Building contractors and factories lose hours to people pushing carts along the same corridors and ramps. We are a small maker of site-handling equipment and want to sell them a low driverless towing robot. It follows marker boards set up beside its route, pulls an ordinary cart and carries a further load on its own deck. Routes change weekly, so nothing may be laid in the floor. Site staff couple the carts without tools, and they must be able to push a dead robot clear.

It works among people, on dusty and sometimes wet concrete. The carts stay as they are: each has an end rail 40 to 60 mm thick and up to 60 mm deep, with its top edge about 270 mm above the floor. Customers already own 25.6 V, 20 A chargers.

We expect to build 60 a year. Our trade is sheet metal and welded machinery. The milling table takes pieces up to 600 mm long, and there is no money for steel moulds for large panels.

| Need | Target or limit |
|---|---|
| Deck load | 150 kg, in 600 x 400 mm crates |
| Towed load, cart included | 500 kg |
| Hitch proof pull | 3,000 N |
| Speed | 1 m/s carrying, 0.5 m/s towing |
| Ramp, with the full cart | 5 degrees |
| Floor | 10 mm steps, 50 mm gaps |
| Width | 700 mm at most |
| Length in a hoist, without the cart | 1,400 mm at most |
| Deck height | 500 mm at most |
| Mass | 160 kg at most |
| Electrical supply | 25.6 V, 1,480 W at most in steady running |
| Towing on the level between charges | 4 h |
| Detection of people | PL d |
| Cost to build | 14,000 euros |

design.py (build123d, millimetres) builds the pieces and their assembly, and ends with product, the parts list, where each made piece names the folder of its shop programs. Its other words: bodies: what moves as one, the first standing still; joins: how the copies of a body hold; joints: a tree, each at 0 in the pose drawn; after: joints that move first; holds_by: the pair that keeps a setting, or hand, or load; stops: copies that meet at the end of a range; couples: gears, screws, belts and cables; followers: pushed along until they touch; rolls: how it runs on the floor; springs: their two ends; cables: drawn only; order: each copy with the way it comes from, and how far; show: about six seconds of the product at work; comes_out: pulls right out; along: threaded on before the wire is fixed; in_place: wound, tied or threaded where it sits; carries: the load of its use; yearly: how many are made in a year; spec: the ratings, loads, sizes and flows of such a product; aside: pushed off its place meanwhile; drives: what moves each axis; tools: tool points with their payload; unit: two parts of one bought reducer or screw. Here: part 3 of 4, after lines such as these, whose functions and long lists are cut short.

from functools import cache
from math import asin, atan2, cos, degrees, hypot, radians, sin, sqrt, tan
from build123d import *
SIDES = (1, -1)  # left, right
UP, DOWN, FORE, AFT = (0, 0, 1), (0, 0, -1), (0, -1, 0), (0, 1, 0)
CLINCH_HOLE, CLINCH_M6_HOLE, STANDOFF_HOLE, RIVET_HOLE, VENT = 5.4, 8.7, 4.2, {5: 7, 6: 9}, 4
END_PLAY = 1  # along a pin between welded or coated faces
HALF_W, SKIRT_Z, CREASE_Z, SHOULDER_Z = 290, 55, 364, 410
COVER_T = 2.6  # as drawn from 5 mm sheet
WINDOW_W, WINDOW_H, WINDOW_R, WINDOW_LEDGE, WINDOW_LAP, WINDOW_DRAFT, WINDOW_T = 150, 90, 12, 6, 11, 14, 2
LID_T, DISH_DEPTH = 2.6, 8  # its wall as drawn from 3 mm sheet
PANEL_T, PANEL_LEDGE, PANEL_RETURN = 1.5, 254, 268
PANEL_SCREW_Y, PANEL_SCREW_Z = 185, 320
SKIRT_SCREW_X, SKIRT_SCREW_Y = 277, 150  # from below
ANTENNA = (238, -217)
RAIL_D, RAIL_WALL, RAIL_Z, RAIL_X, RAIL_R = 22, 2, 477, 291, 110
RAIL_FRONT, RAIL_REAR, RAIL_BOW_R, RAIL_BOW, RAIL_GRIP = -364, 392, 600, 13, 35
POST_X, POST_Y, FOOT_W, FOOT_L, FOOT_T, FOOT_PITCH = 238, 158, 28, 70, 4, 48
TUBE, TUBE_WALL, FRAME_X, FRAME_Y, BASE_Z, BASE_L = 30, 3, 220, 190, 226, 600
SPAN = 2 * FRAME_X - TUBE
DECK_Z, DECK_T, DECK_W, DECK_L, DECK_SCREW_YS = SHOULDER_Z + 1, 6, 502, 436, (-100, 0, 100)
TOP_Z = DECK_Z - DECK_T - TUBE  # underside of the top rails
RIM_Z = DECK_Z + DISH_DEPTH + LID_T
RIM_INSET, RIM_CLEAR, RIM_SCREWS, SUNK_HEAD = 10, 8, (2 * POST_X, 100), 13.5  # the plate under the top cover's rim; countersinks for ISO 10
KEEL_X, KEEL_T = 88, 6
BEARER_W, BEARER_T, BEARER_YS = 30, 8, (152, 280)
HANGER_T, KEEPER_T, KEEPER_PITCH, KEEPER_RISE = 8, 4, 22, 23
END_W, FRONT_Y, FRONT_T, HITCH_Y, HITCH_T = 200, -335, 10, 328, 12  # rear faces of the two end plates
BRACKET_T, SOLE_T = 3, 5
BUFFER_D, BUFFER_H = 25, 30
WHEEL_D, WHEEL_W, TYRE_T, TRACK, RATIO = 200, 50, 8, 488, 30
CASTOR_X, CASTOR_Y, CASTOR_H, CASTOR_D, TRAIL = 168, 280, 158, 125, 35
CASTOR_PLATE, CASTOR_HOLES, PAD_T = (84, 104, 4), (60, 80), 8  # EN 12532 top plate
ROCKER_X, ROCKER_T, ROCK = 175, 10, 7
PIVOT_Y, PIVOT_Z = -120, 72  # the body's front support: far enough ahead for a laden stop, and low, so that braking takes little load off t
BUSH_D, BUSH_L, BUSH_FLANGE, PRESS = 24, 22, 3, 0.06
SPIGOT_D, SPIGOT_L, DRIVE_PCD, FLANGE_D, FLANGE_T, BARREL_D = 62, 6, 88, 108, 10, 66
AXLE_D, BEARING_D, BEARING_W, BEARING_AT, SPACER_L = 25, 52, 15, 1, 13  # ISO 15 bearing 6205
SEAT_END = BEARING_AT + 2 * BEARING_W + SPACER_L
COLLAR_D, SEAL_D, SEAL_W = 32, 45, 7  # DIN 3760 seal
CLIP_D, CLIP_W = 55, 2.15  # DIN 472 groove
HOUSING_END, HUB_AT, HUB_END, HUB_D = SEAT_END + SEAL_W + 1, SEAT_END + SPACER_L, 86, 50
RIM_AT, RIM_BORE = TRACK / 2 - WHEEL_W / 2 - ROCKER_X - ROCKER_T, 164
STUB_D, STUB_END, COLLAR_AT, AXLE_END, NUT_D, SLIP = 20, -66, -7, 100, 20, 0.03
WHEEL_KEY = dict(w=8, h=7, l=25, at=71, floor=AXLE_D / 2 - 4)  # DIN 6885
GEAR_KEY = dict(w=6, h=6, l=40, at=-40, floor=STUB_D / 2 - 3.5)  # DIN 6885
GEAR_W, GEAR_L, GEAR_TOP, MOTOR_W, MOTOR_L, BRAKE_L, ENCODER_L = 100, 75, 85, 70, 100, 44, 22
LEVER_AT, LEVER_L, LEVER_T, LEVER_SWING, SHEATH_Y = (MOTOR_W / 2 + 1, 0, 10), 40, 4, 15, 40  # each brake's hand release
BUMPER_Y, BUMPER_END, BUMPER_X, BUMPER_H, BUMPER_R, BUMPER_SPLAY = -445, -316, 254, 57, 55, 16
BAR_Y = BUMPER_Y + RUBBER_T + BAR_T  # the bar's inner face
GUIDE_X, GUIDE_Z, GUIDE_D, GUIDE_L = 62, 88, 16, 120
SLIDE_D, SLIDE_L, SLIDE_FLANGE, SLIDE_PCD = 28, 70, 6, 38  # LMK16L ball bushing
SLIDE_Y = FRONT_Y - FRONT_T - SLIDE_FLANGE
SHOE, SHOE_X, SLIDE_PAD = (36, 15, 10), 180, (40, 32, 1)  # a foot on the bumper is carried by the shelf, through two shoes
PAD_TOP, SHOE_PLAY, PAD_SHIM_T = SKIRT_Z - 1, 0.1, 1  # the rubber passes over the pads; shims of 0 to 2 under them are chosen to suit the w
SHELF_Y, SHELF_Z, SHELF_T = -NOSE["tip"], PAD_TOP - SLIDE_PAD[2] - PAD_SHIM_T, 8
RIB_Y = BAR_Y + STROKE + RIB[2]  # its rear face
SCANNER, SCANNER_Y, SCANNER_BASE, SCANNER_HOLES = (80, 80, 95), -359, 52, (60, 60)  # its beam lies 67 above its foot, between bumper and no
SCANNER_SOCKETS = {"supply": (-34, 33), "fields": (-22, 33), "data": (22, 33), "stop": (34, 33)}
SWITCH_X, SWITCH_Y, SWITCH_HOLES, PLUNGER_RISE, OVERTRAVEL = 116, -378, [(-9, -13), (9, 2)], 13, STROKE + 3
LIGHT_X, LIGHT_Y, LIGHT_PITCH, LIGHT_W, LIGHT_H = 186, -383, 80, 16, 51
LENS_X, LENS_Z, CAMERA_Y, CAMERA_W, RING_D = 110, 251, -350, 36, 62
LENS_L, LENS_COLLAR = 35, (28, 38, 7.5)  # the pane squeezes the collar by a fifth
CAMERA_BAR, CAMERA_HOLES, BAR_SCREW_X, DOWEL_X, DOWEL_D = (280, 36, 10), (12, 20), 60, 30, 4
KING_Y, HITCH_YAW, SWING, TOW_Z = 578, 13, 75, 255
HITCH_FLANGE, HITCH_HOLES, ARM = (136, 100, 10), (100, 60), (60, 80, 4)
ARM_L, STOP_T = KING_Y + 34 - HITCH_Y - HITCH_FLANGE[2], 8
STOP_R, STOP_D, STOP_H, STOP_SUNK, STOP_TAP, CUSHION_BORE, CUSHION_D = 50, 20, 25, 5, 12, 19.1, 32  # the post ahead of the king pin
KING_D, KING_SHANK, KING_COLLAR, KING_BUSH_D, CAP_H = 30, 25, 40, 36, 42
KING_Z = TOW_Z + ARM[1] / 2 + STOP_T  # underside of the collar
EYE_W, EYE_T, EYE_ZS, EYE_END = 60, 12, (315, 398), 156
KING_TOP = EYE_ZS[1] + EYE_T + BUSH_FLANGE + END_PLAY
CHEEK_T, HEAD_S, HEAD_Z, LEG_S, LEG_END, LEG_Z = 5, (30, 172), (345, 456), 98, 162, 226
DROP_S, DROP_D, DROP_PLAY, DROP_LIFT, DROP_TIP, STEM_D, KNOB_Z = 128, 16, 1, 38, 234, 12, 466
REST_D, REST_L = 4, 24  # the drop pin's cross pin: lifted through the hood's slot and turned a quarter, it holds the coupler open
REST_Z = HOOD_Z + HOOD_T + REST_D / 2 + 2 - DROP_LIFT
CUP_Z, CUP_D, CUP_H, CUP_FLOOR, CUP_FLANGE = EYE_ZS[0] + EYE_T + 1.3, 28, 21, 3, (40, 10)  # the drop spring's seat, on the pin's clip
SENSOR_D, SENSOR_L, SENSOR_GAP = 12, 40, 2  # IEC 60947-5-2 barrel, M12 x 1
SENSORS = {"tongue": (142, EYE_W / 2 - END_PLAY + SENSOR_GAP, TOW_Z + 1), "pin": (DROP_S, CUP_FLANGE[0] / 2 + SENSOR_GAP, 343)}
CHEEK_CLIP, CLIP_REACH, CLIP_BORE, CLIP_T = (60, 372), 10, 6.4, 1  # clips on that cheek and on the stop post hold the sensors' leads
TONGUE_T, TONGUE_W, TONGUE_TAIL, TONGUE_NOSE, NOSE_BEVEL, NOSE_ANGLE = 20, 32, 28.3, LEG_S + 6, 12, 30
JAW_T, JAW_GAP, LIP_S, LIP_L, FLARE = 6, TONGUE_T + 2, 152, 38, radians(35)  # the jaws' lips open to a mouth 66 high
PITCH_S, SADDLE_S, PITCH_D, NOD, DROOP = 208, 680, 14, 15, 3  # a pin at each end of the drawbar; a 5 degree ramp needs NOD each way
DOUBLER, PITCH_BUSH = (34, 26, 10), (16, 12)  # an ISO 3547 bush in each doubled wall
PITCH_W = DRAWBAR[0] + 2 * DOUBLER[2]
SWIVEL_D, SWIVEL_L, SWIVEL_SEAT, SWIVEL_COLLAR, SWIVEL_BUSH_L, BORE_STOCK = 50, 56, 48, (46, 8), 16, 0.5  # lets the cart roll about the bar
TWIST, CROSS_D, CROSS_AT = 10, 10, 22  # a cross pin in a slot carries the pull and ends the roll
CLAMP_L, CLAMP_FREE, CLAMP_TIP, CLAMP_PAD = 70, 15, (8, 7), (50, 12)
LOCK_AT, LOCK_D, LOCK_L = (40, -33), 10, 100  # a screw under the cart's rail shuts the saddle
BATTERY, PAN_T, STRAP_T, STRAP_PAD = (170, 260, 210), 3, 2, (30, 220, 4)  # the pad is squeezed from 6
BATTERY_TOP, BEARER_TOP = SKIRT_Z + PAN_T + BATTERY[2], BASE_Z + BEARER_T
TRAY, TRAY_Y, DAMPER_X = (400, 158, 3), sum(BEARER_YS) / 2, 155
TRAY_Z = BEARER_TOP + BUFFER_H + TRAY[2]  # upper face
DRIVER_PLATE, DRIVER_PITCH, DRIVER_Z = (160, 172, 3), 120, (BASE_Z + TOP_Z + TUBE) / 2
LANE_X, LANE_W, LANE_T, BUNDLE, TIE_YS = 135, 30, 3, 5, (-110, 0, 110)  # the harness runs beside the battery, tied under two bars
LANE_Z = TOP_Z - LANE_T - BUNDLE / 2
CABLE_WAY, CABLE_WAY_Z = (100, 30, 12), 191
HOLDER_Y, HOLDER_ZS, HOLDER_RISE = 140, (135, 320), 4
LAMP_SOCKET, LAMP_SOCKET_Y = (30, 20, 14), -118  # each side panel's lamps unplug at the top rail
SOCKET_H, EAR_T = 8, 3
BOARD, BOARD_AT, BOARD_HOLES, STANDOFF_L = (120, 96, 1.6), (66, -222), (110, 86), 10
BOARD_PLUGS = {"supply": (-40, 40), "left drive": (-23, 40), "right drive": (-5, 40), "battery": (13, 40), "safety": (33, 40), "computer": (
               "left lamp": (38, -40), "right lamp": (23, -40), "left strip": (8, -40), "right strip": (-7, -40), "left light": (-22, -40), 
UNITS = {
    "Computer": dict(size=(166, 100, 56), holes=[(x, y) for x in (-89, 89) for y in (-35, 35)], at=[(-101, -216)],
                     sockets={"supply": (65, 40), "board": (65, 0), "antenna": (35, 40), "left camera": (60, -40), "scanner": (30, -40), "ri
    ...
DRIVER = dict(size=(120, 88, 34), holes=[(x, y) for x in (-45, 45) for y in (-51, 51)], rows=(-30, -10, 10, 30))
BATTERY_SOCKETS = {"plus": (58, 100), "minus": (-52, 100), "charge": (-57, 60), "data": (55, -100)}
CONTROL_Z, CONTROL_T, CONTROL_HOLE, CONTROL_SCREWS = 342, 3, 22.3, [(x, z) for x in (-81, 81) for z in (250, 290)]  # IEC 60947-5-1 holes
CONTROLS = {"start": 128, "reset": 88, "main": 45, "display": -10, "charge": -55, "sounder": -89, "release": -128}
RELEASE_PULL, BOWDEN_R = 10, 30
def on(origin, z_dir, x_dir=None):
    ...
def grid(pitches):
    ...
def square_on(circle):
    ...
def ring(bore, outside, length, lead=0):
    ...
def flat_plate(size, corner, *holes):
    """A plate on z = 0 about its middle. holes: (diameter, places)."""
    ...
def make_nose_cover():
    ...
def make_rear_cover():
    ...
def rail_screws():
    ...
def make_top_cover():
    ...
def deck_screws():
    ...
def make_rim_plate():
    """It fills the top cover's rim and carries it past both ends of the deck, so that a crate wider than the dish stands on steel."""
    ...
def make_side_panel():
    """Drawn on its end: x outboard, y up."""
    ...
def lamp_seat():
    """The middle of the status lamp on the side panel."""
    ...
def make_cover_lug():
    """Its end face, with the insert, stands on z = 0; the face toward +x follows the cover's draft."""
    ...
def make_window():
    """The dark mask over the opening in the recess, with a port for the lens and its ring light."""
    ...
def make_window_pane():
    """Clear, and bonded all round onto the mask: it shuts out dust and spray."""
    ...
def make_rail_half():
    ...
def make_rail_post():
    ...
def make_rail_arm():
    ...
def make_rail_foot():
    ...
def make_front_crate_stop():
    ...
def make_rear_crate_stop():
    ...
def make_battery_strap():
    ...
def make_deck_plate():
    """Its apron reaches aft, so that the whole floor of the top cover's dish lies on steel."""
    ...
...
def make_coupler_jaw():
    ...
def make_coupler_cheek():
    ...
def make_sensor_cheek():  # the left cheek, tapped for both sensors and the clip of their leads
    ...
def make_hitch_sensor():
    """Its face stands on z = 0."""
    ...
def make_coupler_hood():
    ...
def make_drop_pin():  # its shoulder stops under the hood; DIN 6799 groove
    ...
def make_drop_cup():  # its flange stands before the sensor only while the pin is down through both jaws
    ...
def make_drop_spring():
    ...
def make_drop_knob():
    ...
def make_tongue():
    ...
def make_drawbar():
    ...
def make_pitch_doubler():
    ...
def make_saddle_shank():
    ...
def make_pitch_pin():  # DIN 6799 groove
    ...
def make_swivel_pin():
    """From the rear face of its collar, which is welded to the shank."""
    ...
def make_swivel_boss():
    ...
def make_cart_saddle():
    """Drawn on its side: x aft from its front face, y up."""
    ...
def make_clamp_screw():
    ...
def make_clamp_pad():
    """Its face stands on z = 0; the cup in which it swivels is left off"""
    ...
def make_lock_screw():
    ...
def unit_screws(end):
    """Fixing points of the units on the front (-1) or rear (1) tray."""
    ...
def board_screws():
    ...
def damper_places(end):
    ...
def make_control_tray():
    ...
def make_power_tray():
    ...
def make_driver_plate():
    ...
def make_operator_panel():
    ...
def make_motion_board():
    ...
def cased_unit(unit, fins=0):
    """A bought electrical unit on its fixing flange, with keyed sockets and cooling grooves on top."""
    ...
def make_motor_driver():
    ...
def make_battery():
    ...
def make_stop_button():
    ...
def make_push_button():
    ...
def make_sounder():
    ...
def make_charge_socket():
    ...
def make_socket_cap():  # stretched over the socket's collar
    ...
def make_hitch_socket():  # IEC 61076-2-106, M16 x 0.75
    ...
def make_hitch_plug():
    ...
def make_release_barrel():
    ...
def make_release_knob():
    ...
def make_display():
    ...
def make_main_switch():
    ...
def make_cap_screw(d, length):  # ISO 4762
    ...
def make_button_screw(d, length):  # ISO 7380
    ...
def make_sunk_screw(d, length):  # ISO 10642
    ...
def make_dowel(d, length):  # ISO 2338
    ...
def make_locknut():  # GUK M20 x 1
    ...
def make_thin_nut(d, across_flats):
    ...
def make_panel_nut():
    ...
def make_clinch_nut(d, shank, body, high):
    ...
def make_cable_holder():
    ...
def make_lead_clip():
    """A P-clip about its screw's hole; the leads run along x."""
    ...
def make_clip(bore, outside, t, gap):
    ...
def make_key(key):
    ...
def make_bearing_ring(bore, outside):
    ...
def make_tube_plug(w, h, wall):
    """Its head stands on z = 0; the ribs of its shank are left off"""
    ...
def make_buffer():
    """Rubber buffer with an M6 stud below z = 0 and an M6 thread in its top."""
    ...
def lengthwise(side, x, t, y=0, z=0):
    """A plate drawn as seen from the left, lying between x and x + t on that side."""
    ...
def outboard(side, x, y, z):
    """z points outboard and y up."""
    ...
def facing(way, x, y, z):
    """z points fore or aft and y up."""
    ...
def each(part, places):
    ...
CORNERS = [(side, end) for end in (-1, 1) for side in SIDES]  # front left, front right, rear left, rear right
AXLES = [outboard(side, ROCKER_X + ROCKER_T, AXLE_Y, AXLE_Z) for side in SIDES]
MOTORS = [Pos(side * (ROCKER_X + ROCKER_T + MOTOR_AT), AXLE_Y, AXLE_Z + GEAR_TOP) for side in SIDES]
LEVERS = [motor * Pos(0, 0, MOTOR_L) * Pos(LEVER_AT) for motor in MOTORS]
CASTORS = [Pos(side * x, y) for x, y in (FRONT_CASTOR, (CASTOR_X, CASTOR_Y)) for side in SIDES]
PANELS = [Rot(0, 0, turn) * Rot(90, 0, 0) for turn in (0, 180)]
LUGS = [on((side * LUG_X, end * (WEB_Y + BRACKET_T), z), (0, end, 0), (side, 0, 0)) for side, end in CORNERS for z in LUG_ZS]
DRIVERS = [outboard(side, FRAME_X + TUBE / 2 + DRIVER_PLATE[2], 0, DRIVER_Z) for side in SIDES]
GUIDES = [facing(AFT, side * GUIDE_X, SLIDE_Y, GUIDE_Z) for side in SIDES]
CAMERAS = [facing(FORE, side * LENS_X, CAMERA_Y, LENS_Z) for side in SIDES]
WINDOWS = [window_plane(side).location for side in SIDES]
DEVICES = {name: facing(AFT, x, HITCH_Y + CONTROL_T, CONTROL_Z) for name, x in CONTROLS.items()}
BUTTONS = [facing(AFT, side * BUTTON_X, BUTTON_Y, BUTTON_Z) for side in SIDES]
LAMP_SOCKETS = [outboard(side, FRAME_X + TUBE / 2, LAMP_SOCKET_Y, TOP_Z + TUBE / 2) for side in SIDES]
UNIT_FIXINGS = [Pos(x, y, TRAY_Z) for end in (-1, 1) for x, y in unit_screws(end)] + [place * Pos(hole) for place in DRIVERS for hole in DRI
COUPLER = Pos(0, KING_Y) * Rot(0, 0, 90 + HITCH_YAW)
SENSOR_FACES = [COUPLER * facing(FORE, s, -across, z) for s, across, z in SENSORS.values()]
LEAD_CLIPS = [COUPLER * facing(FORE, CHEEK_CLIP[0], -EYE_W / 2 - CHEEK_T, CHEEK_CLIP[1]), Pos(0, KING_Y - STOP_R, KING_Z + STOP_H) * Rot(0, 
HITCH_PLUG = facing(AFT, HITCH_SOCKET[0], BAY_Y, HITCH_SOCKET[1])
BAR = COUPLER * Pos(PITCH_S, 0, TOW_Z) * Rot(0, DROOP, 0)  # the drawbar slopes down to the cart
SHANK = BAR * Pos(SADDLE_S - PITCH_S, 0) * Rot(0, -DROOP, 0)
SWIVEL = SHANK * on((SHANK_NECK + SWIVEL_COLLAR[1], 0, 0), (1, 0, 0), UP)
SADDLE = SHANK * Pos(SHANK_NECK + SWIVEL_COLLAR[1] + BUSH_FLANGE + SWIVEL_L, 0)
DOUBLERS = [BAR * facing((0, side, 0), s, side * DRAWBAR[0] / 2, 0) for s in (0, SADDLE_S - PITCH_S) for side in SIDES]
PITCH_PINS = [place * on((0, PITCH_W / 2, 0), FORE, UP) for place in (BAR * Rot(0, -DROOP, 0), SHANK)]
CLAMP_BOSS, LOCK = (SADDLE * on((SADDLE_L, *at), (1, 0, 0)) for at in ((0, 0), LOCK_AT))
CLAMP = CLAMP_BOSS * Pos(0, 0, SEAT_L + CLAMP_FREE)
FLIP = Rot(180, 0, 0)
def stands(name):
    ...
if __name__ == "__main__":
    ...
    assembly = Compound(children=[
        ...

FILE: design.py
        *each(make_keeper(), [outboard(s, SPAN / 2, PIVOT_Y, PIVOT_Z + KEEPER_RISE) for s in SIDES]),  # Keeper
        *each(make_button_screw(6, 12), [outboard(s, SPAN / 2 + KEEPER_T, PIVOT_Y + e * KEEPER_PITCH / 2, PIVOT_Z + KEEPER_RISE) for s in SIDES for e in SIDES]),  # Keeper screw
        *each(make_bearing_housing(), AXLES),  # Bearing housing
        *each(make_bearing_ring(34.2, BEARING_D), [a * Pos(0, 0, z) for a in AXLES for z in (BEARING_AT, SEAT_END - BEARING_W)]),  # Bearing outer ring
        *each(make_bearing_ring(AXLE_D, 33.6), [a * Pos(0, 0, z) for a in AXLES for z in (BEARING_AT, SEAT_END - BEARING_W)]),  # Bearing inner ring
        *each(make_bearing_spacer(), [a * Pos(0, 0, BEARING_AT + BEARING_W) for a in AXLES]),  # Bearing spacer
        *each(make_axle_sleeve(), [a * Pos(0, 0, z) for a in AXLES for z in (BEARING_AT + BEARING_W, SEAT_END)]),  # Axle sleeve
        *each(make_clip(46, CLIP_D, 2, 14), [a * Pos(0, 0, BEARING_AT - 2) for a in AXLES]),  # Circlip
        *each(ring(COLLAR_D, SEAL_D, SEAL_W, 2.5), [a * Pos(0, 0, HOUSING_END - SEAL_W) for a in AXLES]),  # Lip seal
        *each(make_axle(), AXLES),  # Axle
        *each(make_key(WHEEL_KEY), [a * key_seat(WHEEL_KEY) for a in AXLES]),  # Wheel key
        *each(make_key(GEAR_KEY), [a * key_seat(GEAR_KEY) for a in AXLES]),  # Gear key
        *each(make_wheel_core(), [a * Rot(0, 0, 90) for a in AXLES]),  # Wheel core
        *each(make_tyre(), [a * Pos(0, 0, RIM_AT + WHEEL_W / 2) * Rot(0, 0, 90) for a in AXLES]),  # Tyre
        *each(ring(21, 37, 3), [a * Pos(0, 0, HUB_END) for a in AXLES] + [Pos(0, KING_Y, TOW_Z - ARM[1] / 2) * FLIP]),  # Shaft washer
        *each(make_locknut(), [a * Pos(0, 0, HUB_END + 3) for a in AXLES] + [Pos(0, KING_Y, TOW_Z - ARM[1] / 2 - 3) * FLIP]),  # Locknut
        *each(make_gear_case(), AXLES),  # Gear case
        *each(make_gear_output(), AXLES),  # Gear output
        *each(make_motor_stator(), MOTORS),  # Motor stator
        *each(make_motor_rotor(), MOTORS),  # Motor rotor
        *each(make_motor_brake(), [m * Pos(0, 0, MOTOR_L) for m in MOTORS]),  # Motor brake
        *each(make_brake_lever(), LEVERS),  # Brake lever
        *each(make_motor_encoder(), [m * Pos(0, 0, MOTOR_L + BRAKE_L) for m in MOTORS]),  # Motor encoder
        *each(make_cap_screw(8, 35), [a * Pos(x, y, FLANGE_T) for a in AXLES for x, y in square_on(DRIVE_PCD)]),  # Drive screw
        *each(make_castor_plate(), [c * Pos(0, 0, CASTOR_H - CASTOR_PLATE[2]) for c in CASTORS]),  # Castor plate
        *each(make_castor_fork(), CASTORS),  # Castor fork
        *each(make_castor_wheel(), [c * outboard(1, 0, TRAIL, CASTOR_D / 2) for c in CASTORS]),  # Castor wheel
        *each(make_cap_screw(8, 12), [c * Pos(x, y, CASTOR_H - CASTOR_PLATE[2]) * FLIP for c in CASTORS for x, y in grid(CASTOR_HOLES)]),  # Castor screw

        Pos(0, 0, SKIRT_Z + BUMPER_H / 2) * make_bumper_bar(),  # Bumper bar-1
        Pos(0, 0, SKIRT_Z + BUMPER_H / 2) * make_bumper_rubber(),  # Bumper rubber-1
        *each(make_weld_boss(), [g * Pos(0, 0, BAR_Y - SLIDE_Y) for g in GUIDES] + [CLAMP_BOSS]),  # Weld boss
        *each(make_bumper_shoe(), [Pos(s * SHOE_X, BAR_Y + SHOE[1] / 2, PAD_TOP + SHOE_PLAY + SHOE[2] / 2) for s in SIDES]),  # Bumper shoe
        *each(make_pad_shim(), [Pos(s * SHOE_X, SHELF_Y + SLIDE_PAD[1] / 2, SHELF_Z) for s in SIDES]),  # Pad shim
        *each(flat_plate(SLIDE_PAD, 2), [Pos(s * SHOE_X, SHELF_Y + SLIDE_PAD[1] / 2, SHELF_Z + PAD_SHIM_T) for s in SIDES]),  # Slide pad
        *each(make_bumper_spring(), [g * FLIP for g in GUIDES]),  # Bumper spring
        *each(make_guide_screw(), [g * Pos(0, 0, SLIDE_L) for g in GUIDES]),  # Guide screw
        *each(make_ball_bushing(), GUIDES),  # Ball bushing
        *each(make_cap_screw(4, 14), [g * Pos(hole) * FLIP for g in GUIDES for hole in square_on(SLIDE_PCD)]),  # Bushing screw
        Pos(0, 0, SHELF_Z - SHELF_T) * make_sensor_shelf(),  # Sensor shelf-1
        facing(FORE, 0, RIB_Y, SHELF_Z) * make_stop_rib(),  # Stop rib-1
        *each(make_shelf_gusset(), [lengthwise(s, KEEL_X, KEEL_T) for s in SIDES]),  # Shelf gusset
        Pos(0, SCANNER_Y, SHELF_Z) * make_scanner(),  # Scanner-1
        *each(make_button_screw(5, 16), [Pos(x, y, SHELF_Z - SHELF_T) * FLIP for x, y in scanner_screws()]),  # Scanner screw
        *each(make_bumper_switch(), [Pos(s * SWITCH_X, SWITCH_Y, SHELF_Z) for s in SIDES]),  # Bumper switch
        *each(make_switch_plunger(), [facing(AFT, s * SWITCH_X, BAR_Y, SHELF_Z + PLUNGER_RISE) for s in SIDES]),  # Switch plunger
        *each(make_cap_screw(4, 30), [Pos(x, y, SHELF_Z + 25) for x, y in switch_screws()]),  # Switch screw
        *each(make_front_light(), [Pos(s * LIGHT_X, LIGHT_Y, SHELF_Z) for s in SIDES]),  # Front light
        *each(make_cap_screw(4, 10), [Pos(x, y, SHELF_Z + EAR_T) for x, y in light_screws()]),  # Light screw

        Pos(0, CAMERA_Y, BASE_Z) * make_camera_bar(),  # Camera bar-1
        *each(make_dowel(DOWEL_D, 16), [Pos(s * DOWEL_X, FRONT_Y - FRONT_T / 2, BASE_Z - 8) for s in SIDES]),  # Dowel
        *each(make_cap_screw(5, 20), [Pos(s * BAR_SCREW_X, FRONT_Y - FRONT_T / 2, BASE_Z + CAMERA_BAR[2]) for s in SIDES]),  # Bar screw
        *each(make_camera(), CAMERAS),  # Camera
        *each(make_ring_light(), CAMERAS),  # Ring light
        *each(make_lens_collar(), [c * Pos(0, 0, LENS_L) * Rot(0, 0, turn) for c, turn in zip(CAMERAS, (0, 180))]),  # Lens collar
        *each(make_cap_screw(3, 12), [Pos(s * LENS_X + x, CAMERA_Y + y, BASE_Z) * FLIP for s in SIDES for x, y in grid(CAMERA_HOLES)]),  # Camera screw

        Pos(0, 0, SKIRT_Z + PAN_T) * make_battery(),  # Battery-1
        Pos(0, 0, BATTERY_TOP) * flat_plate(STRAP_PAD, 2),  # Strap pad-1
        lengthwise(1, 0, 0) * make_battery_strap(),  # Battery strap-1
        *each(make_cap_screw(6, 10), [Pos(0, end * BEARER_YS[0], BEARER_TOP + STRAP_T) for end in SIDES]),  # Strap screw
        *each(make_buffer(), [Pos(x, y, BEARER_TOP) for end in (-1, 1) for x, y in damper_places(end)]),  # Tray damper
        Pos(0, -TRAY_Y, TRAY_Z - TRAY[2]) * make_control_tray(),  # Control tray-1
        Pos(0, TRAY_Y, TRAY_Z - TRAY[2]) * make_power_tray(),  # Power tray-1
        *each(make_cap_screw(6, 10), [Pos(x, y, TRAY_Z) for end in (-1, 1) for x, y in damper_places(end)]),  # Tray screw
        *each(cased_unit(UNITS["Computer"], 14), stands("Computer")),  # Computer
        *each(cased_unit(UNITS["Converter"]), stands("Converter")),  # Converter
        *each(cased_unit(UNITS["Supply buffer"]), stands("Supply buffer")),  # Supply buffer
        *each(cased_unit(UNITS["Main fuse"]), stands("Main fuse")),  # Main fuse
        *each(cased_unit(UNITS["Contactor"]), stands("Contactor")),  # Contactor
        *each(cased_unit(UNITS["Precharge relay"]), stands("Precharge relay")),  # Precharge relay
        *each(cased_unit(UNITS["Charge breaker"]), stands("Charge breaker")),  # Charge breaker
        *each(cased_unit(UNITS["Fuse block"]), stands("Fuse block")),  # Fuse block
        *each(cased_unit(UNITS["Shunt regulator"]), stands("Shunt regulator")),  # Shunt regulator
        *each(cased_unit(UNITS["Safety controller"]), stands("Safety controller")),  # Safety controller
        *each(make_driver_plate(), [d * Pos(0, 0, -DRIVER_PLATE[2]) for d in DRIVERS]),  # Driver plate
        *each(make_motor_driver(), DRIVERS),  # Motor driver
        *each(make_button_screw(5, 16), [d * Pos(hole) for d in DRIVERS for hole in grid((DRIVER_PITCH, TOP_Z - BASE_Z))]),  # Plate screw
        *each(make_clinch_nut(4, CLINCH_HOLE, 7.9, 2), [f * Pos(0, 0, -TRAY[2]) * FLIP for f in UNIT_FIXINGS]),  # Clinch nut
        *each(make_cap_screw(4, 10), [f * Pos(0, 0, EAR_T) for f in UNIT_FIXINGS]),  # Unit screw
        *each(ring(3, STANDOFF_HOLE, STANDOFF_L), [Pos(x, y, TRAY_Z - TRAY[2]) for x, y in board_screws()]),  # Standoff
        Pos(*BOARD_AT, TRAY_Z - TRAY[2] + STANDOFF_L) * make_motion_board(),  # Motion board-1
        *each(make_cap_screw(3, 8), [Pos(x, y, TRAY_Z - TRAY[2] + STANDOFF_L + BOARD[2]) for x, y in board_screws()]),  # Board screw
        facing(FORE, 0, HITCH_Y + CONTROL_T, 0) * make_operator_panel(),  # Operator panel-1
        *each(make_button_screw(5, 10), [facing(AFT, x, HITCH_Y + CONTROL_T, z) for x, z in CONTROL_SCREWS]),  # Operator screw
        *each(make_stop_button(), BUTTONS),  # Stop button
        DEVICES["reset"] * make_push_button(),  # Reset button-1
        DEVICES["start"] * make_push_button(),  # Start button-1
        DEVICES["release"] * make_release_barrel(),  # Release barrel-1
        DEVICES["release"] * make_release_knob(),  # Release knob-1
        DEVICES["main"] * make_main_switch(),  # Main switch-1
        DEVICES["display"] * make_display(),  # Display-1
        DEVICES["charge"] * make_charge_socket(),  # Charge socket-1
        DEVICES["charge"] * make_socket_cap(),  # Socket cap-1
        DEVICES["sounder"] * make_sounder(),  # Sounder-1
        *each(make_panel_nut(), [DEVICES["main"]] + [place * Pos(0, 0, -CONTROL_T) * FLIP for name, place in DEVICES.items() if name != "main"]),  # Panel nut
        HITCH_PLUG * make_hitch_socket(),  # Hitch socket-1
        HITCH_PLUG * make_hitch_plug(),  # Hitch plug-1
        *each(make_panel_nut(), [place * Pos(0, 0, -COVER_T) * FLIP for place in (*BUTTONS, HITCH_PLUG)]),  # Button nut
        *each(flat_plate(LAMP_SOCKET, 2), LAMP_SOCKETS),  # Lamp socket

        Pos(0, 0, DECK_Z - DECK_T) * make_deck_plate(),  # Deck plate-1
        *each(make_button_screw(6, 22), [Pos(x, y, DECK_Z) for x, y in deck_screws()]),  # Deck screw
        Pos(0, 0, DECK_Z) * make_rim_plate(),  # Rim plate-1
        *each(make_sunk_screw(6, 16), [Pos(x, y, DECK_Z + DISH_DEPTH) for x, y in grid(RIM_SCREWS)]),  # Rim screw
        Location() * make_nose_cover(),  # Nose cover-1
        Rot(0, 0, 180) * make_rear_cover(),  # Rear cover-1
        *each(make_cover_lug(), LUGS),  # Cover lug
        *each(ring(5, 6, 8).translate((0, 0, -8), transform=True), [lug * FLIP for lug in LUGS]),  # Lug insert
        *each(ring(5.3, 15, 2), [lug * Pos(0, 0, -BRACKET_T) * FLIP for lug in LUGS]),  # Cover washer
        *each(make_cap_screw(5, 12), [lug * Pos(0, 0, -BRACKET_T - 2) * FLIP for lug in LUGS]),  # Cover screw
        *each(make_window(), WINDOWS),  # Window
        *each(make_window_pane(), [place * Pos(0, 0, WINDOW_T) for place in WINDOWS]),  # Window pane
        Pos(0, 0, DECK_Z) * make_top_cover(),  # Top cover-1
        Pos(*ANTENNA, RIM_Z) * make_antenna(),  # Antenna-1
        *each(make_rail_foot(), [Pos(s * POST_X, end * POST_Y, RIM_Z) for s, end in CORNERS]),  # Rail foot
        *each(make_rail_post(), [on((s * POST_X, end * POST_Y, RAIL_Z), (0, -s, 0), DOWN) for s, end in CORNERS]),  # Rail post
        *each(make_rail_arm(), [on((s * POST_X, end * POST_Y, RAIL_Z), (0, s, 0), (s, 0, 0)) for s, end in CORNERS]),  # Rail arm
        *each(make_rail_half(), [Pos(0, 0, RAIL_Z) * Rot(0, turn, 0) for turn in (0, 180)]),  # Rail half
        Pos(0, RAIL_FRONT, RAIL_Z) * make_front_crate_stop(),  # Front crate stop-1
        Pos(0, RAIL_REAR, RAIL_Z) * Rot(0, 0, 180) * make_rear_crate_stop(),  # Rear crate stop-1
        *each(make_button_screw(6, 22), [Pos(x, y, RIM_Z + FOOT_T) for x, y in rail_screws()]),  # Rail screw
        *each(make_side_panel(), PANELS),  # Side panel
        *each(make_status_lamp(), [p * lamp_seat() for p in PANELS]),  # Status lamp
        *each(make_cable_holder(), [outboard(s, HALF_W - PANEL_T, HOLDER_Y, z) * FLIP for z in HOLDER_ZS for s in SIDES]),  # Cable holder
        *each(make_floor_light(), [Pos(s * (SKIRT_SCREW_X + 3), 0, SKIRT_Z) * FLIP for s in SIDES]),  # Floor light
        *each(make_button_screw(6, 12), [outboard(s, HALF_W, end * PANEL_SCREW_Y, PANEL_SCREW_Z) for s in SIDES for end in SIDES]),  # Panel screw
        *each(make_button_screw(5, 10), [Pos(x, y, SKIRT_Z) * FLIP for x, y in grid((2 * SKIRT_SCREW_X, 2 * SKIRT_SCREW_Y))]),  # Skirt screw

        facing(AFT, 0, HITCH_Y, TOW_Z) * make_hitch_flange(),  # Hitch flange-1
        Pos(0, HITCH_Y + HITCH_FLANGE[2] + ARM_L / 2, TOW_Z) * Rot(0, 0, 90) * make_hitch_arm(),  # Hitch arm-1
        Pos(0, KING_Y, KING_Z - STOP_T) * make_stop_plate(),  # Stop plate-1
        *each(make_cap_screw(12, 25), [facing(AFT, x, HITCH_Y + HITCH_FLANGE[2], TOW_Z + z) for x, z in grid(HITCH_HOLES)]),  # Hitch screw
        Pos(0, KING_Y - STOP_R, KING_Z - STOP_SUNK) * make_stop_post(),  # Stop post-1
        Pos(0, KING_Y - STOP_R, KING_Z) * ring(CUSHION_BORE, CUSHION_D, STOP_H, 1),  # Stop cushion-1
        facing(AFT, 0, HITCH_Y + HITCH_FLANGE[2] + ARM_L, TOW_Z) * make_tube_plug(*ARM),  # Arm plug-1
        Pos(0, KING_Y, KING_Z) * make_king_pin(),  # King pin-1
        Pos(0, KING_Y, KING_TOP) * make_king_cap(),  # King cap-1
        Pos(0, KING_Y, KING_TOP + CAP_H - 12) * make_cap_screw(10, 45),  # King screw-1
        COUPLER * Pos(0, 0, EYE_ZS[0]) * make_lower_eye(),  # Lower eye-1
        COUPLER * Pos(0, 0, EYE_ZS[1]) * make_upper_eye(),  # Upper eye-1
        *each(make_king_bush(), [COUPLER * Pos(0, 0, EYE_ZS[0] - BUSH_FLANGE), COUPLER * Pos(0, 0, EYE_ZS[1] + EYE_T + BUSH_FLANGE) * FLIP, SWIVEL]),  # King bush
        *each(make_coupler_jaw(), [COUPLER * Pos(0, 0, TOW_Z + (JAW_GAP - TONGUE_T) / 2) * Rot(turn, 0, 0) for turn in (-90, 90)]),  # Coupler jaw
        COUPLER * facing(FORE, 0, EYE_W / 2 + CHEEK_T, 0) * make_coupler_cheek(),  # Coupler cheek-1
        COUPLER * facing(FORE, 0, -EYE_W / 2, 0) * make_sensor_cheek(),  # Sensor cheek-1
        *each(make_hitch_sensor(), SENSOR_FACES),  # Hitch sensor
        *each(make_thin_nut(SENSOR_D, 18), [COUPLER * facing(FORE, s, -EYE_W / 2 - CHEEK_T, z) for s, _, z in SENSORS.values()]),  # Sensor nut
        *each(make_lead_clip(), LEAD_CLIPS),  # Lead clip
        *each(make_button_screw(5, 10), [place * Pos(0, 0, 2 * CLIP_T) for place in LEAD_CLIPS]),  # Clip screw
        COUPLER * facing(FORE, 0, 0, 0) * make_coupler_hood(),  # Coupler hood-1
        COUPLER * Pos(DROP_S, 0, DROP_TIP) * make_drop_pin(),  # Drop pin-1
        COUPLER * Pos(DROP_S, 0, EYE_ZS[0] + EYE_T) * make_clip(12, 23, 1.3, 10.4),  # Drop clip-1
        COUPLER * Pos(DROP_S, 0, CUP_Z) * make_drop_cup(),  # Drop cup-1
        COUPLER * Pos(DROP_S, 0, EYE_ZS[1]) * FLIP * make_drop_spring(),  # Drop spring-1
        COUPLER * Pos(DROP_S, 0, KNOB_Z) * make_drop_knob(),  # Drop knob-1
        COUPLER * on((DROP_S - REST_L / 2, 0, REST_Z), (1, 0, 0)) * make_dowel(REST_D, REST_L),  # Rest pin-1
        COUPLER * Pos(0, 0, TOW_Z - TONGUE_T / 2) * make_tongue(),  # Tongue-1
        *each(make_pitch_pin(), PITCH_PINS),  # Pitch pin
        *each(make_clip(9, 18.5, 1.1, 7.6), [p * Pos(0, 0, PITCH_W + END_PLAY) for p in PITCH_PINS]),  # Pitch clip
        BAR * Pos((SADDLE_S - PITCH_S) / 2, 0) * make_drawbar(),  # Drawbar-1
        *each(make_pitch_doubler(), DOUBLERS),  # Pitch doubler
        *each(ring(PITCH_D, *PITCH_BUSH, 0.4), [place * Pos(0, 0, DOUBLER[2] - PITCH_BUSH[1]) for place in DOUBLERS]),  # Pitch bush
        SHANK * make_saddle_shank(),  # Saddle shank-1
        SWIVEL * make_swivel_pin(),  # Swivel pin-1
        SWIVEL * Pos(0, 0, BUSH_FLANGE) * make_swivel_boss(),  # Swivel boss-1
        SWIVEL * Pos(0, 0, BUSH_FLANGE + SWIVEL_SEAT - SWIVEL_BUSH_L) * ring(KING_D, KING_BUSH_D, SWIVEL_BUSH_L, 0.5),  # Swivel bush-1
        SWIVEL * on((-SWIVEL_D / 2, 0, BUSH_FLANGE + CROSS_AT), (1, 0, 0)) * ring(CROSS_D - 4, CROSS_D, SWIVEL_D),  # Cross pin-1
        SADDLE * facing(FORE, 0, 0, 0) * make_cart_saddle(),  # Cart saddle-1
        CLAMP * make_clamp_screw(),  # Clamp screw-1
        CLAMP * Pos(0, 0, CLAMP_TIP[1] - CLAMP_L - CLAMP_PAD[1]) * make_clamp_pad(),  # Clamp pad-1
        LOCK * make_lock_screw(),  # Lock screw-1
    ])


# ======== Harness
def cable(d, colour, *corners, start="frame", fast=0, bend=0):
    """A cable along straight runs, bent to 3.5 diameters or the radius bend at each corner; its first points, as many as fast, ride on the body start."""
    corners = [Vector(p) for p in corners]
    ways = [(b - a).normalized() for a, b in zip(corners, corners[1:])]
    points = [(corners[0], ways[0])]
    for corner, before, after in zip(corners[1:], ways, ways[1:]):
        back = max(3.5 * d, bend) * max(tan(radians(before.get_angle(after)) / 2), 0.4)
        points += [(corner - before * back, before), (corner + after * back, after)]
    points.append((corners[-1], ways[-1]))
    return {"d": d, "finish": f"{colour} rubber", "through": [[start if k < fast else "frame", tuple(p), tuple(way)] for k, (p, way) in enumerate(points)]}


def socket(name, key, copy=0):
    unit = UNITS[name]
    return Vector(*unit["at"][copy], TRAY_Z + unit["size"][2] + SOCKET_H) + Vector(unit["sockets"][key])


def pole(key):
    return Vector(*BATTERY_SOCKETS[key], BATTERY_TOP + SOCKET_H)


def header(key):
    return Vector(*BOARD_AT, TRAY_Z - TRAY[2] + STANDOFF_L + BOARD[2]) + Vector(BOARD_PLUGS[key])


def down_to(end, z):
    """The last two corners of a run at height z that drops into a socket."""
    return (end.X, end.Y, z), end


def link(d, colour, first, last, z, *via):
    """From one upright socket over to another, at height z."""
    return cable(d, colour, *reversed(down_to(first, z)), *[(x, y, z) for x, y in via], *down_to(last, z))


def lane(side, k, way, reach=140):
    """The k-th place under a harness bar, counted outward, running aft (1) or forward (-1)."""
    return [(side * (LANE_X - LANE_W / 2 + (k + 0.5) * BUNDLE), end * way * reach, LANE_Z) for end in (-1, 1)]


def from_panel(name, reach):
    y = HITCH_Y + CONTROL_T - 44
    return (CONTROLS[name], y, CONTROL_Z), (CONTROLS[name], y - reach, CONTROL_Z)


def from_driver(side, end, row, reach):
    x, y, z = side * (FRAME_X + TUBE / 2 + DRIVER_PLATE[2] + DRIVER["size"][2] / 2), DRIVER["size"][0] / 2 + SOCKET_H, DRIVER_Z + DRIVER["rows"][row]
    return (x, end * y, z), (x, end * (y + reach), z)


def through_front(start, z, x, top):
    """Up from a sensor, in through the front plate's cable way at x, and up behind it."""
    return [start, (start[0], start[1], z), *([(x, start[1], z)] if x != start[0] else []), (x, -312, z), (x, -312, top)]


def from_scanner(key, z):
    """Straight up from one of the scanner's sockets, behind the front plate, to height z."""
    return reversed(down_to(Vector(0, SCANNER_Y, SHELF_Z + SCANNER_BASE + SOCKET_H) + Vector(SCANNER_SOCKETS[key]), z))


def release_cable(side, name):
    """A Bowden cable from the brake's lever, through the sheath's arm on the rocker, to the knob's stem. Its free loop over the battery takes up the arm's 32 mm each way."""
    tip, (mouth, behind) = LEVERS[side < 0].position + Vector(LEVER_T / 2, 5, LEVER_L), from_panel("release", 70)
    sheath = tip + Vector(0, SHEATH_Y - 5, 0)
    loop = [(tip.X, 70, tip.Z), (-130, 125, 358)] if side > 0 else [(tip.X, 45, tip.Z), (30, 30, 360), (30, 115, 360), (-130, 135, 362)]
    run = cable(3, "black", sheath, *loop, behind, mouth, start=f"{name} rocker", fast=1, bend=BOWDEN_R)
    return run | {"through": [[f"{name} brake lever", tuple(tip), AFT], *run["through"], ["release knob", tuple((DEVICES["release"] * Pos(0, 0, -28)).position), AFT]]}


def hitch_lead(k):
    """From a sensor by both clips to the plug. A bow round the king pin, above the swing's stops, takes up the hitch's swing."""
    face, beside = SENSOR_FACES[k], 3 * k - 1.5
    tail = [(face * Pos(x, 0, SENSOR_L + z)).position for x, z in ((0, 0), (0, 14), (-30, 14))]
    on_cheek, on_post = ([(clip * Pos(x, beside - CLIP_REACH, CLIP_BORE / 2 + CLIP_T)).position for x in (20, -20)] for clip in LEAD_CLIPS)
    bow = [(52, KING_Y + y, z + beside) for y, z in ((20, 362), (-38, 346))]
    return cable(3, "black", *tail, *on_cheek, *bow, *on_post, *[(HITCH_PLUG * Pos(beside, 0, z)).position for z in (75, 40)], start="coupler", fast=9)


def drive_cables(side, name):
    """Motor, encoder and brake cable start on the rocker; the others join the driver to the trays."""
    motor, rocker, runs = MOTORS[side < 0].position, f"{name} rocker", []
    for d, colour, height, row in ((8, "orange", MOTOR_L, 0), (5, "green", MOTOR_L + BRAKE_L + ENCODER_L, 2)):
        plug, driver = motor + Vector(0, -MOTOR_W / 2 - SOCKET_H, height - 12), from_driver(side, -1, row, 46)
        runs.append(cable(d, colour, plug, (plug.X, driver[1][1], plug.Z), *reversed(driver), start=rocker, fast=3))
    brake = motor + Vector(0, MOTOR_W / 2 + SOCKET_H, MOTOR_L + BRAKE_L - 12)
    plus, minus, safe, bus = from_driver(side, 1, 3, 54), from_driver(side, 1, 2, 36), from_driver(side, 1, 1, 28), from_driver(side, -1, 3, 64)
    return runs + [
        cable(4, "grey", brake, brake + Vector(0, 40, 0), (side * 100, 80, 300), (110, 150, 324), *down_to(socket("Safety controller", f"{name} brake"), 328), start=rocker, fast=3),
        release_cable(side, name),
        cable(6, "red", *plus, (side * 120, plus[1][1], 352), *down_to(socket("Contactor", "out", 1), 352)),
        cable(6, "black", *minus, (side * 190, minus[1][1], 328), (side * 160, 138, 340), *down_to(socket("Fuse block", f"{name} minus"), 340)),
        cable(6, "yellow", *safe, (side * 185, safe[1][1], safe[1][2]), (150, 150, 336), *down_to(socket("Safety controller", f"{name} drive"), 336)),
        cable(4, "violet", *bus, (side * 120, bus[1][1], 347), *down_to(header(f"{name} drive"), 347))]


def side_cables(side, name):
    lamp, wall, plug = PANELS[side < 0] * lamp_seat(), HALF_W - PANEL_T - HOLDER_RISE, LAMP_SOCKETS[side < 0].position + Vector(side * LAMP_SOCKET[2] / 2, 0, 0)
    inlets, outlets = ([plug + Vector(0, end * LAMP_SOCKET[0] / 2, z) for z in (4, -4)] for end in (1, -1))
    button = (BUTTONS[side < 0] * Pos(0, 0, -44)).position
    return [
        cable(3, "blue", (lamp * Pos(0, 0, -4)).position, (lamp * Pos(0, 0, -20)).position, (side * 268, 130, 378), (side * 246, 130, inlets[0].Z), (side * 246, -70, inlets[0].Z), inlets[0] + Vector(0, 14, 0), inlets[0]),
        cable(3, "blue", (side * (SKIRT_SCREW_X - 3), 120, SKIRT_Z - 3), (side * 256, 120, SKIRT_Z - 3), (side * 256, HOLDER_Y, 76), (side * wall, HOLDER_Y, 105), (side * wall, HOLDER_Y, 352),
              (side * 256, 110, 370), (side * 252, -70, inlets[1].Z), inlets[1] + Vector(0, 14, 0), inlets[1]),
        *[cable(3, "blue", start, (start.X, y, start.Z), (start.X, y, z), (side * 190, y, z), *down_to(header(f"{name} {key}"), z)) for start, key, y, z in zip(outlets, ("lamp", "strip"), (-165, -157), (366, 358))],
        cable(3, "blue", (side * LIGHT_X, LIGHT_Y + LIGHT_W / 2, 94), *through_front((side * LIGHT_X, LIGHT_Y + LIGHT_W / 2 + 11, 94), CABLE_WAY_Z + 6, side * 13, 340), *down_to(header(f"{name} light"), 340)),
        cable(4, "yellow", *through_front((side * SWITCH_X, SWITCH_Y + 14, SHELF_Z + 25 + SOCKET_H), CABLE_WAY_Z - 6, side * 6, LANE_Z), *lane(1, side > 0, 1), *down_to(socket("Safety controller", f"{name} bumper"), LANE_Z)),
        cable(4, "yellow", button, (button.X, 230, button.Z), (side * 210, 230, 384), (side * 210, 290, 384), (side * 176, 290, 384), *down_to(socket("Safety controller", f"{name} stop"), 384)),
        cable(5, "black", (side * LENS_X, CAMERA_Y + 15 + SOCKET_H, LENS_Z), (side * LENS_X, -304, LENS_Z), (side * LENS_X, -304, 354), *down_to(socket("Computer", f"{name} camera"), 354))]


def harness():
    studs = [(CONTROLS["main"] + s * 13, HITCH_Y + CONTROL_T - 46, CONTROL_Z) for s in SIDES]
    hitch = (HITCH_PLUG * Pos(0, 0, -44)).position
    return [
        link(7, "red", pole("plus"), socket("Main fuse", "in"), 328),
        cable(7, "red", studs[0], *down_to(socket("Main fuse", "out"), CONTROL_Z)),
        cable(7, "red", studs[1], *down_to(socket("Contactor", "in"), CONTROL_Z)),
        link(7, "red", socket("Contactor", "out"), socket("Contactor", "in", 1), 339),
        link(7, "black", pole("minus"), socket("Fuse block", "battery minus"), 328),
        link(6, "red", socket("Contactor", "in"), socket("Fuse block", "feed"), 335, (10, 200)),
        link(6, "red", socket("Contactor", "out", 1), socket("Shunt regulator", "plus"), 335),
        link(6, "black", socket("Fuse block", "shunt minus"), socket("Shunt regulator", "minus"), 331),
        link(4, "red", socket("Contactor", "out"), socket("Precharge relay", "in"), 331),
        link(4, "red", socket("Precharge relay", "out"), socket("Contactor", "out", 1), 346),
        cable(7, "black", *from_panel("charge", 12), (CONTROLS["charge"], 250, 364), *down_to(socket("Charge breaker", "out"), 364)),
        link(7, "black", socket("Charge breaker", "in"), pole("charge"), 324),
        *[cable(d, "grey", *reversed(down_to(socket("Fuse block", fuse), LANE_Z)), *lane(-1, k, -1, 142 + 6 * k), (-40, -142 - 6 * k, LANE_Z - 8), *down_to(load, LANE_Z - 14))
          for k, (d, fuse, load) in enumerate(((5, "computer", socket("Converter", "in")), (4, "safety", socket("Supply buffer", "in")), (4, "board", header("supply"))))],
        cable(4, "grey", *reversed(down_to(socket("Supply buffer", "out"), LANE_Z - 8)), (-40, -160, LANE_Z - 8), *lane(-1, 3, 1, 160), *down_to(socket("Safety controller", "supply"), LANE_Z - 20)),
        link(5, "grey", socket("Converter", "out"), socket("Computer", "supply"), 352),
        link(4, "grey", socket("Computer", "board"), header("computer"), 347),
        link(4, "violet", pole("data"), header("battery"), 310),
        cable(4, "yellow", *reversed(down_to(header("safety"), LANE_Z)), *lane(1, 3, 1), *down_to(socket("Safety controller", "board"), LANE_Z - 14)),
        cable(3, "black", (*ANTENNA, RIM_Z - 4), (*ANTENNA, 368), (190, ANTENNA[1], 368), *down_to(socket("Computer", "antenna"), 368)),
        cable(4, "green", *from_scanner("data", 348), *down_to(socket("Computer", "scanner"), 348)),
        cable(3, "yellow", *from_scanner("stop", LANE_Z), *lane(1, 2, 1), *down_to(socket("Safety controller", "scanner"), LANE_Z - 14)),
        cable(3, "yellow", *from_scanner("fields", LANE_Z), *lane(-1, 4, 1, 166), *down_to(socket("Safety controller", "fields"), LANE_Z - 20)),
        cable(3, "grey", *from_scanner("supply", LANE_Z), *lane(-1, 5, 1, 210), *down_to(socket("Fuse block", "sensors"), LANE_Z)),
        hitch_lead(0), hitch_lead(1),
        cable(4, "yellow", hitch, (hitch.X, 128, hitch.Z), (hitch.X, 128, 285), (176, 140, 318), *down_to(socket("Safety controller", "hitch"), 335)),
        cable(4, "yellow", *from_panel("start", 10), *down_to(socket("Safety controller", "start"), CONTROL_Z)),
        cable(3, "yellow", *from_panel("release", 12), (CONTROLS["release"], 265, 378), *down_to(socket("Safety controller", "release"), 378)),
        cable(3, "yellow", *from_panel("charge", 12), (-40, 262, 372), *down_to(socket("Safety controller", "pilot"), 372)),
        cable(4, "yellow", *from_panel("reset", 10), *down_to(socket("Safety controller", "reset"), CONTROL_Z)),
        link(3, "yellow", socket("Safety controller", "coil 1"), socket("Contactor", "coil"), 325, (58, 216)),
        link(3, "yellow", socket("Safety controller", "coil 2"), socket("Contactor", "coil", 1), 329, (58, 208)),
        link(3, "yellow", socket("Safety controller", "precharge"), socket("Precharge relay", "coil"), 323),
        link(3, "yellow", socket("Safety controller", "mirrors"), socket("Contactor", "mirror"), 352),
        link(3, "yellow", socket("Contactor", "mirror"), socket("Contactor", "mirror", 1), 327),
        cable(4, "violet", *from_panel("display", 14), (40, 245, LANE_Z), (150, 205, LANE_Z - 6), *lane(1, 4, -1), *down_to(header("display"), LANE_Z)),
        cable(3, "grey", *from_panel("sounder", 14), (-30, 262, 376), (160, 215, LANE_Z), *lane(1, 5, -1), *down_to(header("sounder"), LANE_Z - 8)),
        *drive_cables(1, "left"), *drive_cables(-1, "right"), *side_cables(1, "left"), *side_cables(-1, "right")]


# ======== The product
def copies(name, last, first=1):
    return [f"{name}-{k}" for k in range(first, last + 1)]


def share(name, k, count):
    """The k-th set of count copies."""
    return copies(name, k * count, (k - 1) * count + 1)


def numbered(k, *names):
    return [f"{name}-{k}" for name in names]


def made(material, finish, *names, **more):
    return {name: {"folder": name.lower().replace(" ", "_"), "material": material, "finish": finish, **more} for name in names}


def bought(what, finish, grams, material="steel", **more):
    return {"bought": what, "finish": finish, "material": material, "grams": grams, **more}


def thread(male, d, pitch, start, end, at=(0, 0)):
    return {"male": male, "d": d, "pitch": pitch, "from": [*at, start], "to": [*at, end]}


def put(names, way=None, travel=40):
    return {"put": [names] if isinstance(names, str) else names, **({"from": list(way), "travel": travel} if way else {})}


def group(name, way, travel, *steps):
    return [{"group": name, "steps": list(steps)}, put(f"@{name}", way, travel)]


def on_coupler(s, z):
    return tuple((COUPLER * Pos(s, 0, z)).position)


WHITE, WHITE_PAINT, DARK, STEEL = "#e6e4da plastic", "#e6e4da paint", "#2c2d30 paint", "mild steel S235"
GEARMOTOR = "brushless servo motor 24 V 600 W 3000 rpm with hypoid gearbox 30:1, 20 mm hollow shaft, two-stage spring brake 2.4 N m (0.8 and 1.6) with hand release lever, Hall sensors and encoder"
RELEASE = "pull knob with twist lock, twin Bowden cables and NC switch 24 V 1 A, 22 mm mount"
CASTOR = "swivel castor 125 mm, polyurethane, sealed races, 200 kg, plate holes 80 x 60"
CAMERA = "sealed global-shutter USB3 camera 5 V 4 W with wide lens and infrared ring light"
LIMIT_SWITCH = "plunger limit switch 24 V 3 A, two NC contacts, 23 mm overtravel, IP67"
BUFFER = bought("rubber buffer 25 x 30, M6 stud and M6 thread", "black rubber", 30, "rubber NR", threads=[thread(True, 6, 1, 0, -8), thread(False, 6, 1, BUFFER_H, BUFFER_H - 9)])
RIVET_NUT = {d: bought(f"knurled rivet nut M{d}, small head, grip 3", "zinc steel", d - 3, threads=[thread(False, d, pitch, -4, -2 * d - 1)]) for d, pitch in ((5, 0.8), (6, 1))}
BARREL = [thread(True, 22, 1, 0, -15)]
PANEL_NUT = bought("panel nut M22 x 1", "nickel", 9, "brass", threads=[thread(False, 22, 1, 0, 6)])
HANDS = [(1, 1, "left"), (2, -1, "right")]
CASTOR_NAMES = ["front left", "front right", "rear left", "rear right"]

BRACKETS = ["Mirrored bracket-1", "Panel bracket-1", "Panel bracket-2", "Mirrored bracket-2"]
COUPLER_PLATES = ["Lower eye-1", "Upper eye-1", *copies("Coupler jaw", 2), "Coupler hood-1"]
CHEEKS = numbered(1, "Sensor cheek", "Coupler cheek")
DROP_PIN = numbered(1, "Drop pin", "Drop clip", "Drop cup", "Drop knob", "Rest pin")
CLAMP_SHUT = 360 * CLAMP_FREE / 1.75  # the pad then stands 35 from the front leg, closer than the thinnest rail
TOWARD_CART, ACROSS_BAR = Plane(COUPLER).x_dir, Plane(COUPLER).y_dir
FRONT_NUTS, TRAY_NUTS = len(unit_screws(-1)), len(unit_screws(-1) + unit_screws(1))
NUT_SEATS = ["Control tray-1"] * FRONT_NUTS + ["Power tray-1"] * (TRAY_NUTS - FRONT_NUTS) + ["Driver plate-1"] * 4 + ["Driver plate-2"] * 4


def drive_steps(k, side, name):
    out, inward = (side, 0, 0), (-side, 0, 0)
    inner, outer = 2 * k - 1, 2 * k
    return [
        *group(f"{name} rocker", DOWN, 420,
               put(f"Rocker plate-{k}"), put(f"Rocker boss-{k}", inward), put(f"Rocker pad-{k}", DOWN),
               put(f"Pivot bush-{inner}", (1, 0, 0)), put(f"Pivot bush-{outer}", (-1, 0, 0)), put(f"Pivot shim-{inner}", (1, 0, 0)), put(f"Pivot shim-{outer}", (-1, 0, 0)),
               *group(f"{name} hub", out, 90,
                      put(f"Bearing housing-{k}"), put(numbered(outer, "Bearing outer ring", "Bearing inner ring"), inward, 60),
                      put([f"Bearing spacer-{k}", f"Axle sleeve-{inner}"], inward, 60), put(numbered(inner, "Bearing outer ring", "Bearing inner ring"), inward),
                      put(f"Circlip-{k}", inward), put(f"Axle-{k}", inward, 120), put(f"Axle sleeve-{outer}", out, 70), put(f"Lip seal-{k}", out, 70), put(numbered(k, "Wheel key", "Gear key"), UP, 60)),
               put(numbered(k, "Gear case", "Gear output", "Motor stator", "Motor rotor", "Motor brake", "Brake lever", "Motor encoder"), inward, 90), put(share("Drive screw", k, 4), out, 110),
               put(numbered(k, "Castor plate", "Castor fork", "Castor wheel"), DOWN, 120), put(share("Castor screw", k, 4), DOWN, 170),
               put(f"Spring seat-{k}", UP), put(f"Rocker spring-{k}", UP), put(f"Spring seat-{k + 2}", UP)),
        put(f"Pivot pin-{k}", out, 210), put(f"Keeper-{k}") | {"path": [[0, 0, 6], [side * 100, 0, 0]]}, put(share("Keeper screw", k, 2), out, 100)]


def outboard_steps(k, side, name):
    """Wheel and driver follow the end covers, whose screws are driven along the room that they take."""
    out, nuts = (side, 0, 0), (TRAY_NUTS + 4 * k, TRAY_NUTS + 4 * k - 3)
    return [
        *group(f"{name} wheel", out, 90, put(f"Wheel core-{k}"), put(f"Tyre-{k}", out, 60)),  # the tyre is moulded on, not slid on
        put(f"Shaft washer-{k}", out), put(f"Locknut-{k}", out),
        *group(f"{name} driver", out, 80, put(f"Driver plate-{k}"), put(copies("Clinch nut", *nuts), (-side, 0, 0)), put(f"Motor driver-{k}", out), put(copies("Unit screw", *nuts), out, 50)),
        put(share("Plate screw", k, 4), out, 70), put(f"Lamp socket-{k}", out, 70)]


def cover_steps(k, cover, way, *more):
    inward = (0, -way[1], 0)
    return [*group(cover.lower(), way, 260, put(f"{cover}-1"), put(share("Cover lug", k, 4), inward, 60), put(share("Lug insert", k, 4), inward), *more),
            put(share("Cover washer", k, 4), inward), put(share("Cover screw", k, 4), inward)]


product = {
    "name": "Marker-guided cart-towing mobile robot",
    "yearly": 60,
    "pieces": {
        **made("ABS", WHITE, "Nose cover", "Rear cover", "Top cover", "Cover lug"),
        **made("PC", "#261e26 plastic", "Window"),
        **made("PC", "clear", "Window pane"),
        **made("steel DC01", WHITE_PAINT, "Side panel"),
        **made(STEEL, WHITE_PAINT, "Rail half", "Rail post", "Rail arm", "Rail foot", "Front crate stop", "Rear crate stop"),
        **made(STEEL, DARK, "Battery tray", "Keel", "Front plate", "Hitch plate", "Castor beam", "Bearer", "Cross tube", "Base rail", "Top rail", "Upright", "Hanger", "Panel bracket", "Mirrored bracket", "Bracket sole",
               "Spring lug", "Harness bar", "Weld boss", "Sensor shelf", "Shelf gusset", "Operator panel", "Hitch flange", "Hitch arm", "Stop plate", "Stop post", "Lower eye", "Upper eye", "Coupler jaw", "Coupler cheek", "Coupler hood",
               "Sensor cheek", "Drawbar", "Pitch doubler", "Swivel boss", "Cart saddle", "Stop rib", "Bumper shoe"),
        **made("structural steel S355", DARK, "Bumper bar", "Swivel pin"),
        **made("structural steel S690QL", DARK, "Saddle shank"),
        **made("structural steel S355", "zinc steel", "Tongue"),
        **made("structural steel S355", "#55585c paint", "Rocker plate", "Rocker boss", "Rocker pad"),
        **made(STEEL, "zinc steel", "Deck plate", "Rim plate", "Keeper", "Drop cup"),
        **made("steel DC01", "zinc steel", "Battery strap", "Splash guard"),
        **made("steel C45", "zinc steel", "Axle", "Pivot pin", "King pin", "Drop pin", "Bearing housing"),
        **made("alloy steel 42CrMo4", "zinc steel", "Pitch pin"),
        **made("stainless steel 303", "stainless steel", "Axle sleeve", "Bearing spacer"),
        **made("phosphor bronze", "bronze", "Pivot bush", "King bush"),
        **made("aluminium 6061-T6", "aluminium", "Wheel core", "King cap"),
        **made("aluminium 6061-T6", "black anodised aluminium", "Camera bar"),
        **made("aluminium 5052-H32", "aluminium", "Control tray", "Power tray", "Driver plate"),
        **made("TPU", "#3a3a3c plastic", "Tyre"),
        **made("rubber EPDM", "black rubber", "Bumper rubber"),
        **made("foam", "black rubber", "Lens collar"),
        **made("stainless steel 304", "stainless steel", "Bumper spring", "Drop spring", "Rocker spring", "Pad shim"),
        **made("FR4", "green plastic", "Motion board"),
        "Gear case": bought(GEARMOTOR, "#9aa0a6 paint", 2300, "aluminium", threads=[thread(False, 8, 1.25, -ROCKER_T, -ROCKER_T - 18, at) for at in square_on(DRIVE_PCD)]),
        "Gear output": bought(GEARMOTOR, "steel", 850),
        "Motor stator": bought(GEARMOTOR, "black paint", 1600),
        "Motor rotor": bought(GEARMOTOR, "steel", 550),
        "Motor brake": bought(GEARMOTOR, "zinc steel", 750),
        "Brake lever": bought(GEARMOTOR, "zinc steel", 17),
        "Motor encoder": bought(GEARMOTOR, "black plastic", 90, "PBT"),
        "Castor plate": bought(CASTOR, "zinc steel", 400),
        "Castor fork": bought(CASTOR, "zinc steel", 450),
        "Castor wheel": bought(CASTOR, "#3a3a3c plastic", 450, "polyurethane"),
        "Bearing outer ring": {"bought": "BEARING 6205"},
        "Bearing inner ring": {"bought": "BEARING 6205"},
        "Circlip": bought("circlip DIN 472 52 x 2", "blackened steel", 9, "spring steel", flexible=True),
        "Lip seal": bought("radial shaft seal DIN 3760 32 x 45 x 7", "black rubber", 10, "rubber NBR"),
        "Wheel key": bought("parallel key DIN 6885 A 8 x 7 x 25", "steel", 10),
        "Gear key": bought("parallel key DIN 6885 A 6 x 6 x 40", "steel", 11),
        "Locknut": bought("self-locking shaft nut GUK M20 x 1", "zinc steel", 28, threads=[thread(False, NUT_D, 1, 0, 9.6)]),
        "Pivot shim": bought("shim ring DIN 988 20 x 28, thickness chosen on assembly", "steel", 4),
        "Cover washer": bought("heavy washer DIN 7349 5.3 x 15 x 2", "zinc steel", 2.4),
        "Pitch bush": bought("wrapped bush ISO 3547 14 x 16 x 12, steel-backed bronze with PTFE", "steel", 4),
        "Swivel bush": bought("sintered bronze bush 30 x 36 x 16", "bronze", 34, "sintered bronze"),
        "Cross pin": bought("spring pin ISO 8752 10 x 50", "blackened steel", 19, "spring steel"),
        "Rocker buffer": BUFFER, "Tray damper": BUFFER,
        "Stop cushion": bought("polyurethane bush 19.1 x 32 x 25, 95 Shore A", "black plastic", 15, "TPU"),
        "Strap pad": bought("self-adhesive cellular rubber strip 30 x 6", "black rubber", 6, "foam"),
        "Slide pad": bought("steel-backed self-lubricating slide plate 40 x 32 x 1", "blackened steel", 10),
        "Guard nut": RIVET_NUT[5], "Plate nut": RIVET_NUT[5], "Deck nut": RIVET_NUT[6],
        "Cable tie": bought("cable tie 4.8 x 160", "black plastic", 1, "PA6", flexible=True),
        "Cable holder": bought("self-adhesive cable clip 19 x 19 for 3 mm", "black plastic", 1, "PA6"),
        "Lead clip": bought("P-clip 6.4 mm for an M5 screw", "black plastic", 1, "PA6"),
        "Edge trim": bought("grommet strip for 10 mm plate", "black rubber", 12, "rubber EPDM"),
        "Tube plug": bought("ribbed tube plug 30 x 30", "black plastic", 6, "LDPE"),
        "Arm plug": bought("ribbed tube plug 80 x 60", "black plastic", 25, "LDPE"),
        "Ball bushing": bought("flanged linear ball bushing LMK16LUU", "steel", 190),
        "Guide screw": bought("headed linear shaft 16 x 120 with M12 end, hardened to 60 HRC and ground", "steel", 235, threads=[thread(True, 12, 1.75, -GUIDE_L, -GUIDE_L - 18)]),
        "Drop knob": bought("mushroom knob 50 mm with M12 bush", "black plastic", 70, "PA6", threads=[thread(False, STEM_D, 1.75, 0, 20)]),
        "Clamp screw": bought("star knob thrust screw 50 mm, M12 x 70, with nylon locking patch", "black plastic", 100, threads=[thread(True, 12, 1.75, 0, CLAMP_TIP[1] - CLAMP_L)]),
        "Clamp pad": bought("swivel thrust pad 50 mm for an 8 mm point", "blackened steel", 120),
        "Lock screw": bought("star knob screw 40 mm, M10 x 100, with nylon locking patch", "black plastic", 85, threads=[thread(True, LOCK_D, 1.5, 26 - LOCK_L, -LOCK_L)]),
        "Battery": bought("LiFePO4 battery 25.6 V 50 Ah with BMS protection 100 A, thermistors, CAN and a charge port that is cut at 30 A and dead without a charger", "#2b4a7a plastic", 12500, "ABS"),
        "Computer": bought("fanless vision computer 12 V 30 W with Wi-Fi radio", "black anodised aluminium", 1300, "aluminium"),
        "Converter": bought("isolated DC-DC converter 24 V to 12 V 5 A", "aluminium", 120, "aluminium"),
        "Supply buffer": bought("supercapacitor buffer module 24 V, 5 A continuous, holds 3 A for 2 s, with supply-lost contact", "aluminium", 180, "aluminium"),
        "Main fuse": bought("MIDI fuse 80 A 58 V in covered holder", "#b03020 plastic", 70, "PBT"),
        "Contactor": bought("sealed DC contactor 100 A, coil 24 V 3 W with suppressor and mirror contact", "black plastic", 190, "PBT"),
        "Precharge relay": bought("precharge relay 24 V 1 W with 22 ohm 25 W resistor", "black plastic", 60, "PBT"),
        "Charge breaker": bought("self-resetting thermal circuit breaker 32 V 25 A", "black plastic", 35, "PBT"),
        "Fuse block": bought("electronic fuse block 32 V, four 5 A channels that reset with the supply, with 100 A negative bus", "black plastic", 160, "PBT"),
        "Shunt regulator": bought("braking shunt regulator 30 V with resistor and thermal cut-out", "aluminium", 220, "aluminium"),
        "Safety controller": bought("two-channel safety controller 24 V 5 W, category 3, with speed and stop-ramp monitor, hitch inputs, field-select, torque-off and four 1 A brake outputs, and contactor monitoring", "yellow plastic", 340, "PC"),
        "Motor driver": bought("brushless motor driver 24 V, 30 A rated, 50 A peak, CAN, encoder input and copy, separate logic supply, quick-stop and two safe-torque-off inputs", "#3c5f8a paint", 520, "aluminium"),
